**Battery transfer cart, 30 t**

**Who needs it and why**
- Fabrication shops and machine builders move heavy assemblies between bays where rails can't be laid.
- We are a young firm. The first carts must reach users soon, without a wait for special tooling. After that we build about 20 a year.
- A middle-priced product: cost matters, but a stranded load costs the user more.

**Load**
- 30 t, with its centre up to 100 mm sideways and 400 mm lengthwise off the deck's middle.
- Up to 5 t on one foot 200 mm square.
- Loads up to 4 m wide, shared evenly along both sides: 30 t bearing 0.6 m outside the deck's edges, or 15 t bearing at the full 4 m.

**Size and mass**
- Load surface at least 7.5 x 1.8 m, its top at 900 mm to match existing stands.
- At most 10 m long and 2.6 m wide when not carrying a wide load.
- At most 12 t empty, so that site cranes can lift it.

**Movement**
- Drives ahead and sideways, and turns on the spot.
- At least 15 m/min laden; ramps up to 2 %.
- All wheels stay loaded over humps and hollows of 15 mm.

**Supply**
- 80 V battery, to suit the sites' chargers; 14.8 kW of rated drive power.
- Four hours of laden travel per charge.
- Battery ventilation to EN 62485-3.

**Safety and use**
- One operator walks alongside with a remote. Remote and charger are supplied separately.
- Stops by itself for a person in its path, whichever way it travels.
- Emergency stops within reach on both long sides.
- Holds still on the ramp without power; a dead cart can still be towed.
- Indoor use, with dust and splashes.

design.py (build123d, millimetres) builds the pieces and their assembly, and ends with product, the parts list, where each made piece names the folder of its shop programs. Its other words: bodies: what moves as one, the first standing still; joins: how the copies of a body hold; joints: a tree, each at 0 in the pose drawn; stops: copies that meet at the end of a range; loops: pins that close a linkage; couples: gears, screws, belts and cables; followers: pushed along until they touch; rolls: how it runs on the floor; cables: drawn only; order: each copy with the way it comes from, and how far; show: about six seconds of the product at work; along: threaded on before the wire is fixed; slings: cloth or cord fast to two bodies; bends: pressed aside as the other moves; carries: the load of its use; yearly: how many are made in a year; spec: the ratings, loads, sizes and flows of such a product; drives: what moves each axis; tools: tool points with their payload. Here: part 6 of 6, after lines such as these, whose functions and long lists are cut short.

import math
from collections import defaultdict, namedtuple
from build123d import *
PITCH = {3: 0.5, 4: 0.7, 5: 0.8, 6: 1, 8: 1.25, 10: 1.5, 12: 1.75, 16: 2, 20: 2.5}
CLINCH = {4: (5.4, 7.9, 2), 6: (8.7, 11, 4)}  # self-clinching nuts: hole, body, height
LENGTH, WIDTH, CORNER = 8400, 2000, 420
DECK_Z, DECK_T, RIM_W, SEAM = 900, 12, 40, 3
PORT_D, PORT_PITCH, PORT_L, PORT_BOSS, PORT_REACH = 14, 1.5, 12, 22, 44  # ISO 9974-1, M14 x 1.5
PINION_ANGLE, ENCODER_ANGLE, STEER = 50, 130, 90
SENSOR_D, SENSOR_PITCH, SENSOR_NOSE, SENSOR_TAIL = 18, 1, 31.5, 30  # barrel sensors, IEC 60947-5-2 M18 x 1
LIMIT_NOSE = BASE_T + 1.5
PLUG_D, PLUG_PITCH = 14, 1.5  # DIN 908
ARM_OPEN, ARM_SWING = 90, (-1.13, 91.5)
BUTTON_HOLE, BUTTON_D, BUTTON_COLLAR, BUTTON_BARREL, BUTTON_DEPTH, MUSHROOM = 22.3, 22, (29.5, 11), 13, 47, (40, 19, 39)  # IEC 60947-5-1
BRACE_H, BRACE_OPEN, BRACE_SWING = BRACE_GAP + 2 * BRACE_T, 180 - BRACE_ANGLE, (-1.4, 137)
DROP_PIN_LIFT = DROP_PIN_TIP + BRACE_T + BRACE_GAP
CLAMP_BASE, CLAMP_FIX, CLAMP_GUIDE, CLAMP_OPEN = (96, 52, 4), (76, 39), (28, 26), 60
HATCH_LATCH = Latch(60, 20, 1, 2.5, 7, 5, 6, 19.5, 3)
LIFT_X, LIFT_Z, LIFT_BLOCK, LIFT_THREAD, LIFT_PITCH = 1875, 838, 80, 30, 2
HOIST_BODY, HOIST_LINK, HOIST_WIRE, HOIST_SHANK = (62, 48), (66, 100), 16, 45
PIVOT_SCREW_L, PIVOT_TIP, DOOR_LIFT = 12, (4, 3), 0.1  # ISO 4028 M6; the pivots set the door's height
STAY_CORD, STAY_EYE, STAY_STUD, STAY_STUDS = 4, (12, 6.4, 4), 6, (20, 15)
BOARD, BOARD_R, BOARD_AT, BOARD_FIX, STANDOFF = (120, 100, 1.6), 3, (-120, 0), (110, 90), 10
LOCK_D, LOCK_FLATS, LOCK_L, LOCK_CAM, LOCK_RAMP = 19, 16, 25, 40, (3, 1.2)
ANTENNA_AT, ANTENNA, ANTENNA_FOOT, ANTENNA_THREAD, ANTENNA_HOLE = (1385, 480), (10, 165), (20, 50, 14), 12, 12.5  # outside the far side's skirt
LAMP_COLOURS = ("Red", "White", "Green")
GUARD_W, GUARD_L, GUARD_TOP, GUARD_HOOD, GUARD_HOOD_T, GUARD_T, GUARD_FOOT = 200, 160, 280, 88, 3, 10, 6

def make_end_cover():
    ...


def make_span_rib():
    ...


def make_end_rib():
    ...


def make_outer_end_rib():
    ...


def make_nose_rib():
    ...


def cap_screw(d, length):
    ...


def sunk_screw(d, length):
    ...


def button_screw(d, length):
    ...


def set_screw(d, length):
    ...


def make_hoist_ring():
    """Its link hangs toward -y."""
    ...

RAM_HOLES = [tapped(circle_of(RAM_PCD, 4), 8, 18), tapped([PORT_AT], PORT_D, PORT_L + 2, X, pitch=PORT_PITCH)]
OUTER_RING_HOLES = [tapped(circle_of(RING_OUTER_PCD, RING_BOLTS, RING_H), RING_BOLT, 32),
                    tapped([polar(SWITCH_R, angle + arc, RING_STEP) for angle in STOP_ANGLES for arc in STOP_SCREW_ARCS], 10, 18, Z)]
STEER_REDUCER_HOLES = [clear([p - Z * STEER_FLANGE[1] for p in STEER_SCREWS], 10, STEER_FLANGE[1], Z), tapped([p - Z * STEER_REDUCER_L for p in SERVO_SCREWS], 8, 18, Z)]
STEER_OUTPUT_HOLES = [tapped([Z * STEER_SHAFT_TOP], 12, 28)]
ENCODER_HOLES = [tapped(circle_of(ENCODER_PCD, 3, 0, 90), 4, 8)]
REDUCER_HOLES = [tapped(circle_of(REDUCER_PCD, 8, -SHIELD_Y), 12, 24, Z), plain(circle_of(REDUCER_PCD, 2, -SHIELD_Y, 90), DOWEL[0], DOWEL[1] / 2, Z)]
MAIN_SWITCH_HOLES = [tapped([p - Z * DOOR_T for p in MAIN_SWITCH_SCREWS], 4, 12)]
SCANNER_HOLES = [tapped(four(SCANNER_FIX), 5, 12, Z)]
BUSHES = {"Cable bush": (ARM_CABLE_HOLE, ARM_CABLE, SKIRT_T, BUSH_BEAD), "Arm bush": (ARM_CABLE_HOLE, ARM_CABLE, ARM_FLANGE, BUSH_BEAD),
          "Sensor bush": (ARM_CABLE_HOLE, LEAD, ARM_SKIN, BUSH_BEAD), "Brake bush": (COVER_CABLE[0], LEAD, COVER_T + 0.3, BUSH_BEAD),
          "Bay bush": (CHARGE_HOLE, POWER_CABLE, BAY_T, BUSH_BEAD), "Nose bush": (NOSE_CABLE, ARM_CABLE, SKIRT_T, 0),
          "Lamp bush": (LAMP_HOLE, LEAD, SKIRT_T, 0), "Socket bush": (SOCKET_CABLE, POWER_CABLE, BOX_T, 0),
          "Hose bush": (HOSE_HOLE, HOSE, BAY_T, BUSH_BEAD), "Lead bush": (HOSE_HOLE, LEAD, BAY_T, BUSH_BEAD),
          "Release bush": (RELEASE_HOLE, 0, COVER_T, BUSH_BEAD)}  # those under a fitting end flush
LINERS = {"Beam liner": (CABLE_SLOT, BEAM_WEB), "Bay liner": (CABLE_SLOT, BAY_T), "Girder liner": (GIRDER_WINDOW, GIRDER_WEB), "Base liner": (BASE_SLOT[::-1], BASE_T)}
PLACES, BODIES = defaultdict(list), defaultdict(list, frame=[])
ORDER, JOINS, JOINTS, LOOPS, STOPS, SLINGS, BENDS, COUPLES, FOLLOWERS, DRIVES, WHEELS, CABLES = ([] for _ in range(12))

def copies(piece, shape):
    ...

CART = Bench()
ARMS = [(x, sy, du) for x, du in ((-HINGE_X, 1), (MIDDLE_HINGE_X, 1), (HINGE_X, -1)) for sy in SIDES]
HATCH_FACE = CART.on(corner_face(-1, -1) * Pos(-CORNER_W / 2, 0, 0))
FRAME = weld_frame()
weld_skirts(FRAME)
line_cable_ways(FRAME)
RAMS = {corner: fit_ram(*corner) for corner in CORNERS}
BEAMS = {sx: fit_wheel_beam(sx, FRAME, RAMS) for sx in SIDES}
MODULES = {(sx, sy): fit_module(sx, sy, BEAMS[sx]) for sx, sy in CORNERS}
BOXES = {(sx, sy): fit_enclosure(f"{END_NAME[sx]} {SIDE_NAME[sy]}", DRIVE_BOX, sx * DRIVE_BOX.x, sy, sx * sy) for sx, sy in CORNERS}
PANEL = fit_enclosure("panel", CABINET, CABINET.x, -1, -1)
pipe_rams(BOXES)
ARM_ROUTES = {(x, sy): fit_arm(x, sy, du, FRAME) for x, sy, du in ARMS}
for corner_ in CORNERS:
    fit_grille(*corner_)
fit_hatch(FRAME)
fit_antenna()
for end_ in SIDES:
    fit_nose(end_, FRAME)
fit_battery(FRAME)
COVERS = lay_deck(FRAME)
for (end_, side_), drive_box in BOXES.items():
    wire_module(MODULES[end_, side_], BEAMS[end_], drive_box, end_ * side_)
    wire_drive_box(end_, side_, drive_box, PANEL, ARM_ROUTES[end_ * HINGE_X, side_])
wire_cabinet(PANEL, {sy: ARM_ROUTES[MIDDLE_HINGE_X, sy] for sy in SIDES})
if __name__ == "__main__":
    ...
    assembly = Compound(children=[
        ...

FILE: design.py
        *copies("Span rib", make_span_rib()),  # Span rib
        *copies("End cover", make_end_cover()),  # End cover
        *copies("End rib", make_end_rib()),  # End rib
        *copies("Outer end rib", make_outer_end_rib()),  # Outer end rib
        *copies("Nose rib", make_nose_rib()),  # Nose rib
        *copies("Hoist ring", make_hoist_ring()),  # Hoist ring
        *copies("Button screw M3x6", button_screw(3, 6)),  # Button screw M3x6
        *copies("Button screw M3x10", button_screw(3, 10)),  # Button screw M3x10
        *copies("Button screw M4x8", button_screw(4, 8)),  # Button screw M4x8
        *copies("Button screw M4x10", button_screw(4, 10)),  # Button screw M4x10
        *copies("Button screw M4x16", button_screw(4, 16)),  # Button screw M4x16
        *copies("Button screw M6x12", button_screw(6, 12)),  # Button screw M6x12
        *copies("Button screw M6x40", button_screw(6, 40)),  # Button screw M6x40
        *copies("Cap screw M4x12", cap_screw(4, 12)),  # Cap screw M4x12
        *copies("Cap screw M5x16", cap_screw(5, 16)),  # Cap screw M5x16
        *copies("Cap screw M5x20", cap_screw(5, 20)),  # Cap screw M5x20
        *copies("Cap screw M6x16", cap_screw(6, 16)),  # Cap screw M6x16
        *copies("Cap screw M6x25", cap_screw(6, 25)),  # Cap screw M6x25
        *copies("Cap screw M6x75", cap_screw(6, 75)),  # Cap screw M6x75
        *copies("Cap screw M8x16", cap_screw(8, 16)),  # Cap screw M8x16
        *copies("Cap screw M8x25", cap_screw(8, 25)),  # Cap screw M8x25
        *copies("Cap screw M10x30", cap_screw(10, 30)),  # Cap screw M10x30
        *copies("Cap screw M10x35", cap_screw(10, 35)),  # Cap screw M10x35
        *copies("Cap screw M12x25", cap_screw(12, 25)),  # Cap screw M12x25
        *copies("Cap screw M12x30", cap_screw(12, 30)),  # Cap screw M12x30
        *copies("Cap screw M12x40", cap_screw(12, 40)),  # Cap screw M12x40
        *copies("Cap screw M12x50", cap_screw(12, 50)),  # Cap screw M12x50
        *copies("Cap screw M12x70", cap_screw(12, 70)),  # Cap screw M12x70
        *copies("Cap screw M16x60", cap_screw(16, 60)),  # Cap screw M16x60
        *copies("Cap screw M16x65", cap_screw(16, 65)),  # Cap screw M16x65
        *copies("Cap screw M20x50", cap_screw(20, 50)),  # Cap screw M20x50
        *copies("Set screw M5x10", set_screw(5, 10)),  # Set screw M5x10
        *copies("Set screw M6x8", set_screw(6, 8)),  # Set screw M6x8
        *copies("Set screw M12x25", set_screw(12, 25)),  # Set screw M12x25
        *copies("Sunk screw M5x20", sunk_screw(5, 20)),  # Sunk screw M5x20
        *copies("Sunk screw M8x16", sunk_screw(8, 16)),  # Sunk screw M8x16
        *copies("Sunk screw M8x45", sunk_screw(8, 45)),  # Sunk screw M8x45
        *copies("Sunk screw M10x25", sunk_screw(10, 25)),  # Sunk screw M10x25
        *copies("Sunk screw M12x35", sunk_screw(12, 35)),  # Sunk screw M12x35
        *copies("Sunk screw M12x45", sunk_screw(12, 45)),  # Sunk screw M12x45
    ])


# ---------------------------------------------------------------- the product

ORANGE, GREY, ZINC, STEEL, BLACK = "#f39a2e paint", "#bcc3cd paint", "zinc steel", "steel", "black plastic"
S355, S235, C45 = "structural steel S355", "mild steel S235", "steel C45"
STANDARDS = {"Cap": "ISO4762", "Sunk": "ISO10642", "Button": "ISO7380", "Set": "ISO4026"}


def made(material, finish, *names):
    return {name: {"folder": name.lower().replace(" ", "_"), "material": material, "finish": finish} for name in names}


def sold(name, parts):
    """A bought unit; parts: piece -> (material, finish, grams, threads...)."""
    return {piece: {"bought": name, "material": material, "finish": finish, "grams": grams, **({"threads": threads} if threads else {})} for piece, (material, finish, grams, *threads) in parts.items()}


def female(*sets):
    return [{"male": False, "d": holes.tap, "pitch": holes.pitch, "from": point, "to": point + holes.along * holes.depth} for holes in sets if holes.tap for point in holes.points]


def thread(d, pitch, start, end, male=True):
    return {"male": male, "d": d, "pitch": pitch, "from": [0, 0, start], "to": [0, 0, end]}


def button(name, kind, head, finish):
    return sold(name, {f"{kind} barrel": ("PA6", BLACK, 14, thread(BUTTON_D, 1.5, 0, -BUTTON_BARREL)), f"{kind} {head}": ("PA6", finish, 14),
                       f"{kind} nut": ("PA6", "grey plastic", 4, thread(BUTTON_D, 1.5, 0, 5, False)), f"{kind} contacts": ("PA6", "grey plastic", 28)})


def toggle_latch(kind, latch, grams):
    parts = {f"{kind} latch {part}": (ZINC, ZINC, share * grams) for part, share in (("base", 0.35), ("lever", 0.5), ("bail", 0.15))}
    catch = {"bought": f"sprung catch plate for toggle latch {latch.length}", "material": "spring steel", "finish": ZINC, "grams": grams / 8, "flexible": True}
    return sold(f"toggle latch {latch.length} with wire bail and side ears", parts) | {f"{kind} catch": catch}


def sensor_part(nose):
    return "brass", "nickel", 70, thread(SENSOR_D, SENSOR_PITCH, 0, -nose)


pieces = {
    **made(S355, ORANGE, "Side channel", "Girder top", "Girder bottom", "Girder slope", "Girder web", "Girder haunch", "Girder rib", "Bay beam", "Bay boss", "Cross beam",
           "Short cross beam", "End beam", "Outer rib", "Battery tray", "Tray bearer", "Corner ledge", "Lifting block", "Rock stop", "Ram plate", "Side rim", "Nose rim",
           "End cover", "Wheel cover", "Battery cover", "Ring seat", "Beam web", "Beam plate", "Beam bulkhead", "Beam boss", "Carrier base", "Carrier side",
           "Left hinge block", "Right hinge block", "Hinge foot", "Upper lug", "Lower lug", "Arm keeper", "Arm root", "Arm top", "Arm bottom", "Arm slope", "Arm tip", "Arm web",
           "Left vented channel", "Right vented channel", "Battery rib", "Bay rib", "Span rib", "End rib", "Outer end rib", "Nose rib",
           "Seam bar", "Corner bearer", "Hinge beam", "Hinge rib", "Hinge post", "Hinge head"),
    **made(S235, ORANGE, "End face", "Hatch corner skirt", "Right corner skirt", "Left corner skirt", "Grille skirt", "Grille", "Panel skirt", "Front skirt", "Rear skirt",
           "Badge", "Cable duct", "Socket box", "Arm skin", "Arm bulkhead", "Arm rib", "Stop hood", "Sensor lug", "Guard frame", "Guard hood", "Guard foot",
           "Duct hanger", "Panel strap", "Keeper cap"),
    **made(S235, GREY, "Right drive box", "Left drive box", "Cabinet", "Drive door", "Panel door", "Door keeper", "Panel keeper"),
    **made(S235, ZINC, "Stop block", "Encoder plate", "Cable tray"),
    **made(C45, "blackened steel", "Drive shield", "Output shield", "Drive trunnion", "Idle trunnion", "Pinion end plate", "Coupling"),
    **made(S355, STEEL, "Wheel hub"),
    **made(C45, "ground steel", "Seal sleeve"),
    **made("alloy steel 42CrMo4", ORANGE, "Hinge pin"),  # from quenched and tempered bar
    **made("alloy steel 42CrMo4", STEEL, "Pivot pin", "Sun shaft", "Pinion"),
    **made("phosphor bronze", "bronze", "Thrust washer", "Hinge washer"),
    **made("acetal (POM)", "white plastic", "Encoder gear", "Cable guide", "Loop mat"),
    **made("aluminium 5052-H32", "aluminium", "Cooling plate", "Cabinet plate", "Cable clamp", "Cable saddle", "Brake cover", "Number plate", "Arrow plate", "Rating plate"),
    **made("aluminium 5052-H32", GREY, "Hatch"),
    **made("FR4", "green plastic", "Interface board"),
    **made(S355, ORANGE, "Brace lug", "Brace rib", "Brace strap", "Brace web", "Wide arm keeper"),
    **made(C45, ZINC, "Brace pivot", "Drop pin"),
    "Circlip": {"bought": "shaft circlip DIN 471 25 x 1.2, groove 23.9 x 1.3", "material": "spring steel", "finish": "blackened spring steel", "grams": 1.838, "flexible": True},
    **{name: {"bought": f"{STANDARDS[name.split()[0]]} {name.split()[-1]}"} for name in PLACES if " screw M" in name},
    "Sunk screw M8x16": {"bought": "ISO10642 M8x16", "finish": ORANGE},  # touched up with the skirts
    "Carrier dowel": {"bought": "ISO2338 8x20"}, "O-ring": {"bought": "ORING 263x4"}, "Sleeve O-ring": {"bought": "ORING 100x3"}, "Shim washer": {"bought": "ISO7089 M6"},
    "Antenna nut": {"bought": "ISO4035 M12x1"}, "Stay nut": {"bought": f"ISO7040 M{STAY_STUD}"},
    **{f"Clinch nut M{d}": {"bought": f"CLINCH M{d}"} for d in CLINCH},
    **sold("hardened diamond locating pin 12 m6 x 30, head 11.8 x 15", {"Dowel": ("tool steel O1", "ground steel", 23)}),
    **sold("hardened parallel pin ISO 8734 20 m6 x 35", {"Stop pin": ("bearing steel 100Cr6", "ground steel", 85)}),
    **{piece: {"bought": f"STUD M{STAY_STUD}x{length}"} for piece, length in zip(("Box stud", "Door stud"), STAY_STUDS)},
    **sold("spacer 12 x 6.4 x 5", {"Stay spacer": ("aluminium", "aluminium", 1.1)}),
    **sold("braided polyester cord 4 with two crimped eyes, 3.5 kN", {"Door stay": ("polyester cord", "black fabric", 6)}),
    **sold("deep groove ball bearing 6205-2RS, 25 x 52 x 15", {f"Shaft bearing {race}": ("bearing steel 100Cr6", "ground steel", 65) for race in ("inner", "outer")}),
    **sold("parallel key DIN6885 A 8 x 7 x 32", {"Key 8x7x32": (C45, STEEL, 13)}),
    **sold("parallel key DIN6885 A 8 x 7 x 20", {"Key 8x7x20": (C45, STEEL, 8)}),
    **sold("spherical plain bearing GE 60, 60 x 90 x 44, maintenance-free, 690 kN", {
        "Pivot bearing outer": ("bearing steel 100Cr6", "ground steel", 510), "Pivot bearing inner": ("bearing steel 100Cr6", "ground steel", 590)}),
    **sold("hydraulic ram, piston 55, stroke 60, 400 bar, with tilting saddle, bleeder and throttled port", {
        "Ram case": ("alloy steel 42CrMo4", "dark grey paint", 3300, *female(*RAM_HOLES)), "Ram plunger": ("alloy steel 42CrMo4", "chrome", 1470)}),
    **sold("pressure sensor 400 bar, M14 x 1.5, 24 V, CANopen", {"Pressure sensor": ("stainless steel 304", "stainless steel", 120, thread(PORT_D, PORT_PITCH, 0, -PORT_L))}),
    **sold("test and fill coupling 630 bar with check valve and cap, M14 x 1.5", {"Fill coupling": ("free-cutting steel 11SMnPb30", ZINC, 80, thread(PORT_D, PORT_PITCH, 0, -PORT_L))}),
    **sold("pourable epoxy chocking resin", {"Ring bedding": ("filled epoxy resin", "dark grey plastic", 360)}),
    **sold("four-point ball slewing ring 552 x 300 x 73, 90 teeth of module 6, hardened", {
        "Slewing inner ring": ("alloy steel 42CrMo4", STEEL, 20000), "Slewing outer ring": ("alloy steel 42CrMo4", STEEL, 36900, *female(*OUTER_RING_HOLES)),
        "Slewing balls": ("bearing steel 100Cr6", "ground steel", 2350), "Slewing seal": ("rubber NBR", "black rubber", 55)}),
    **sold("planetary reducer 145:1, 2000 Nm, splined shaft 8 x 52 x 60", {
        "Steering reducer case": ("ductile iron", "dark grey paint", 20000, *female(*STEER_REDUCER_HOLES)),
        "Steering reducer output": ("alloy steel 42CrMo4", STEEL, 3700, *female(*STEER_OUTPUT_HOLES)), "Steering reducer input": ("case-hardening steel 16MnCr5", STEEL, 900)}),

    **sold("AC servo motor 48 V 1.5 kW 1500 rpm, flange 130, with 24 V holding brake and encoder", {
        "Steering motor": ("aluminium, electrical steel and copper", "black paint", 9000), "Steering rotor": ("electrical steel", STEEL, 3500)}),
    **sold("absolute multi-turn encoder 58, 24 V, CANopen", {"Steering encoder": ("aluminium", "aluminium", 350, *female(*ENCODER_HOLES)), "Encoder shaft": ("stainless steel 303", STEEL, 40)}),
    **sold("inductive limit switch M18 x 1, 24 V, range 5 mm", {"Limit switch": sensor_part(LIMIT_NOSE)}),
    **sold("photoelectric sensor M18 x 1, 24 V", {"Arm sensor": sensor_part(SENSOR_NOSE)}),
    **sold("sensor junction box, 24 V, 6 ports", {"Junction box": ("PBT-GF30", BLACK, 350)}),
    **sold("flanged wheel 500 x 300, bore 330, antistatic polyurethane 95 Shore A, 13 t", {"Wheel rim": ("ductile iron", "dark grey paint", 98000), "Wheel tread": ("polyurethane", "#a8581e plastic", 16000)}),
    **sold("wheel bearing, tapered rollers, separable cup, 100 x 180 x 37 (ISO 355 3FB100)", {f"Bearing {part}": ("bearing steel 100Cr6", "ground steel", grams) for part, grams in (("cup", 1200), ("rollers", 1100), ("cone", 1350))}),
    **sold("rotary shaft seal 160 x 190 x 15, type A, NBR", {"Hub seal": ("rubber NBR", "black rubber", 190)}),
    **sold("shim rings DIN988 100 x 125, a pack of about 1", {"Bearing shim": ("spring steel", STEEL, 34)}),
    **sold("screw plug DIN908 M14x1.5 with bonded seal", {"Grease plug": (S235, ZINC, 18, thread(PLUG_D, PLUG_PITCH, 0, -12))}),
    **sold("planetary wheel reducer 125:1, 4500 Nm, hollow input, sealed", {
        "Wheel reducer case": ("case-hardening steel 16MnCr5", "dark grey paint", 34000), "Wheel reducer output": ("alloy steel 42CrMo4", STEEL, 11600, *female(*REDUCER_HOLES)),
        "Wheel reducer input": ("case-hardening steel 16MnCr5", STEEL, 470)}),
    **sold("AC induction motor 48 V 2.2 kW 1450 rpm, flange FF215, with incremental encoder", {
        "Traction motor": ("aluminium, electrical steel and copper", "dark grey paint", 21000), "Traction rotor": ("electrical steel", STEEL, 8000), "Motor encoder": ("aluminium", "black paint", 300)}),
    **sold("spring-applied brake 32 N m, 24 V 40 W, bore 25, flange, with two release screws", {"Brake body": (S235, ZINC, 4930), "Brake disc": ("steel hub, aluminium disc with linings", "black linings", 415)}),
    **sold("swivel hoist ring M30 x 2, 7.3 t", {"Hoist ring": ("alloy steel 42CrMo4", ZINC, 1400, thread(LIFT_THREAD, LIFT_PITCH, 0, -HOIST_SHANK))}),
    **sold("self-adhesive rubber buffer 16 x 5, 60 Shore A", {"Keeper pad": ("rubber EPDM", "black rubber", 1.2)}),
    **sold("self-adhesive sponge strip 6 wide, for a door of 453 x 434", {"Door seal": ("EPDM foam", "black rubber", 15)}),
    **sold("self-adhesive sponge strip 6 wide, for a door of 955 x 448", {"Panel seal": ("EPDM foam", "black rubber", 22)}),
    **sold("push-pull toggle clamp, plunger 16, stroke 21, locks past centre", {f"Clamp {part}": (C45, ZINC, grams) for part, grams in (("base", 250), ("plunger", 95), ("lever", 150), ("link", 18))}),
    **toggle_latch("Hatch", HATCH_LATCH, 18),
    **sold("butt hinge 50 x 46 x 2, stainless", {f"Hinge {leaf} leaf": ("stainless steel 304", "stainless steel", 25) for leaf in ("fixed", "moving")}),
    **sold("cam lock 19 x 25, cam 40, keyed alike", {"Lock barrel": ("zinc", "chrome", 30, thread(LOCK_D, 1, 0, -LOCK_L)), "Lock cam": ("zinc", ZINC, 30), "Lock nut": (ZINC, ZINC, 3, thread(LOCK_D, 1, 0, 3, False))}),
    **sold("set screw with dog point ISO 4028 M6 x 12, 45H, with locking patch", {"Door pivot": ("alloy steel 42CrMo4", ZINC, 2, thread(6, PITCH[6], 0, PIVOT_TIP[1] - PIVOT_SCREW_L))}),
    **sold("male-female hexagon standoff M3 x 10 + 6", {"Standoff": ("brass", "brass", 2.2, thread(3, PITCH[3], 0, -6), thread(3, PITCH[3], STANDOFF, STANDOFF - 6, False))}),
    **button("emergency stop button 22 mm, 40 mm head, twist release, 2 NC, 24 V", "Stop button", "mushroom", "red plastic"),
    **button("industrial push button 22 mm, momentary, 1 NO, 24 V", "Push button", "cap", BLACK),
    **button("panel key switch 22 mm, maintained, 1 NO, 24 V", "Key switch", "lock", BLACK),
    **sold("two-pole battery isolator 250 A 120 V DC, 0-1, door mounted, plate 64 x 64", {
        "Main switch plate": ("ABS", "yellow plastic", 20), "Main switch knob": ("PA6", "red plastic", 15), "Main switch body": ("PA6", BLACK, 950, *female(*MAIN_SWITCH_HOLES))}),
    **{piece: entry for colour, bar, lens in zip(LAMP_COLOURS, ("#8c1420", "#3c4650", "#0f6e46"), ("#ffd2cd", "#ffffff", "#b4ffdc")) for piece, entry in sold(
        f"LED marker lamp, six {colour.lower()} LEDs, 24 V 1.5 W", {f"{colour} lamp bar": ("PC", f"{bar} plastic", 35), f"{colour} lamp lenses": ("PC", f"{lens} plastic", 20)}).items()},
    **sold("LED beacon with sounder, amber, 24 V 6 W", {"Beacon base": ("PC", BLACK, 220), "Beacon lens": ("PC", "#d9772a plastic", 110)}),
    **sold("safety laser scanner 24 V 7 W, 275 degrees, two OSSDs, two field sets, warning output", {
        "Scanner housing": ("aluminium", "yellow paint", 950, *female(*SCANNER_HOLES)), "Scanner window": ("PC", BLACK, 150), "Scanner cap": ("PC", "dark grey plastic", 50)}),
    **sold("elbow whip antenna 433 MHz, M12 x 1", {"Antenna": ("PA6", BLACK, 40, thread(ANTENNA_THREAD, 1, 0, -ANTENNA_FOOT[2]))}),
    **sold("snap-in membrane cable entry plate 112 x 36, 4 cables of 5 to 18, IP65", {"Cable entry": ("rubber EPDM", "grey rubber", 50)}),
    **{piece: {"bought": f"{'snap' if bead else 'push'}-in grommet for a hole of {hole}, {f'cable {d}' if d else 'blind'}, wall {wall:g}", "material": "rubber EPDM", "finish": "black rubber"} for piece, (hole, d, wall, bead) in BUSHES.items()},
    **{piece: {"bought": f"rubber edging for a slot of {slot[0]} x {slot[1]}, wall {wall}", "material": "rubber EPDM", "finish": "black rubber"} for piece, (slot, wall) in LINERS.items()},
    **sold("ribbed end plug for square tube 60 x 60 x 5", {"Tube plug": ("LDPE", BLACK, 24)}),
    **sold("dual AC inverter 80 V, 2 x 100 A peak, CANopen, safe torque off", {"Inverter": ("aluminium", "dark grey paint", 6500)}),
    **sold("fuse 250 A 80 V DC in its holder", {"Main fuse": ("PA6", BLACK, 450)}),
    **sold("contactor 250 A 80 V DC with precharge, coil 24 V", {"Main contactor": ("PA6", BLACK, 900)}),
    **sold("two-pole distribution block 250 A with branch fuses and two separately fed ways", {"Distribution block": ("PA6", "grey plastic", 1400)}),
    **sold("DC converter 80 V to 24 V 480 W, fused", {"Converter": ("aluminium", "aluminium", 1500)}),
    **sold("finger-safe charging socket 80 A 80 V with pilot contacts", {"Charging socket": ("PA6", BLACK, 600)}),
    **sold("top hat rail EN 60715 35 x 7.5", {"Top hat rail": (ZINC, ZINC, 180)}),
    **sold("fused terminal strip for rail, 24 V 20 A", {"Terminal strip": ("PA6", "grey plastic", 250)}),
    **sold("safety controller for rail, 24 V, 20 safe inputs, 12 safe outputs, CANopen", {"Safety controller": ("PA6", "yellow plastic", 700)}),
    **sold("contactor for rail with mirror contacts, 20 A DC-13 at 24 V, coil 24 V", {"Brake contactor": ("PA6", "grey plastic", 330)}),
    **sold("contactor for rail, 20 A DC-13 at 24 V, coil 24 V 5 W with suppressor", {"Key relay": ("PA6", "grey plastic", 330)}),
    **sold("vehicle controller for rail, 24 V 8 W, CANopen", {"Vehicle controller": ("PA6", "dark grey plastic", 700)}),
    **sold("radio control receiver for rail, 24 V 4 W, with stop relays", {"Radio receiver": ("PA6", "grey plastic", 400)}),
    **sold("valve-regulated lead-acid traction battery 40 V 400 Ah in its crate, with a 300 A fuse", {
        "Battery crate": (S235, "dark grey paint", 87000), "Battery cells": ("PP", BLACK, 450000), "Battery plug": ("PA6", BLACK, 400)}),
}
STEERS, ARM_NAMES = [module.body for module in MODULES.values()], [joint["name"] for joint in JOINTS if joint["name"].endswith(" arm")]
PAYLOAD_KG, ARM_TOPS = 30000, [f"Arm top-{k + 1}" for k in range(len(ARMS))]

product = {
    "name": "Trackless battery transfer cart, 30 t",
    "yearly": 20,
    "pieces": pieces, "bodies": BODIES, "joins": JOINS, "joints": JOINTS, "loops": LOOPS, "slings": SLINGS, "bends": BENDS, "stops": STOPS, "couples": COUPLES,
    "followers": FOLLOWERS, "drives": DRIVES, "cables": CABLES, "order": ORDER,
    "rolls": {"along": [1, 0, 0], "wheels": WHEELS},
    "tools": [{"on": COVERS[0], "at": [0, 0, DECK_Z], "payload_kg": PAYLOAD_KG}],
    "carries": [{"on": bearing, "newtons": 9.81 * PAYLOAD_KG} for bearing in (COVERS, ARM_TOPS)],  # on the deck, or a wide load on the arms
    "show": [{"move": {"roll": -900}, "seconds": 1},
             {"move": {f"{arm} lever": CLAMP_OPEN for arm in ARM_NAMES}, "seconds": 0.5},
             {"move": {**dict.fromkeys(ARM_NAMES, ARM_OPEN), **dict.fromkeys(STEERS, STEER)}, "seconds": 2},
             {"move": {f"{arm} {part}": to for arm in ARM_NAMES for part, to in (("lever", 0), ("drop pin", DROP_PIN_LIFT))}, "seconds": 0.5},
             {"move": {**{f"{arm} brace": BRACE_OPEN for arm in ARM_NAMES}, **dict.fromkeys(STEERS, 0)}, "seconds": 1},
             {"move": {f"{arm} drop pin": 0 for arm in ARM_NAMES}, "seconds": 0.5},
             {"move": {"roll": 0}, "seconds": 1}],
    "spec": {"size": [LENGTH + 2 * (GUARD_T + GUARD_L), None, DECK_Z], "grams": 9e6, "volts": 80, "watts": 14800},  # the mass is an estimate
}
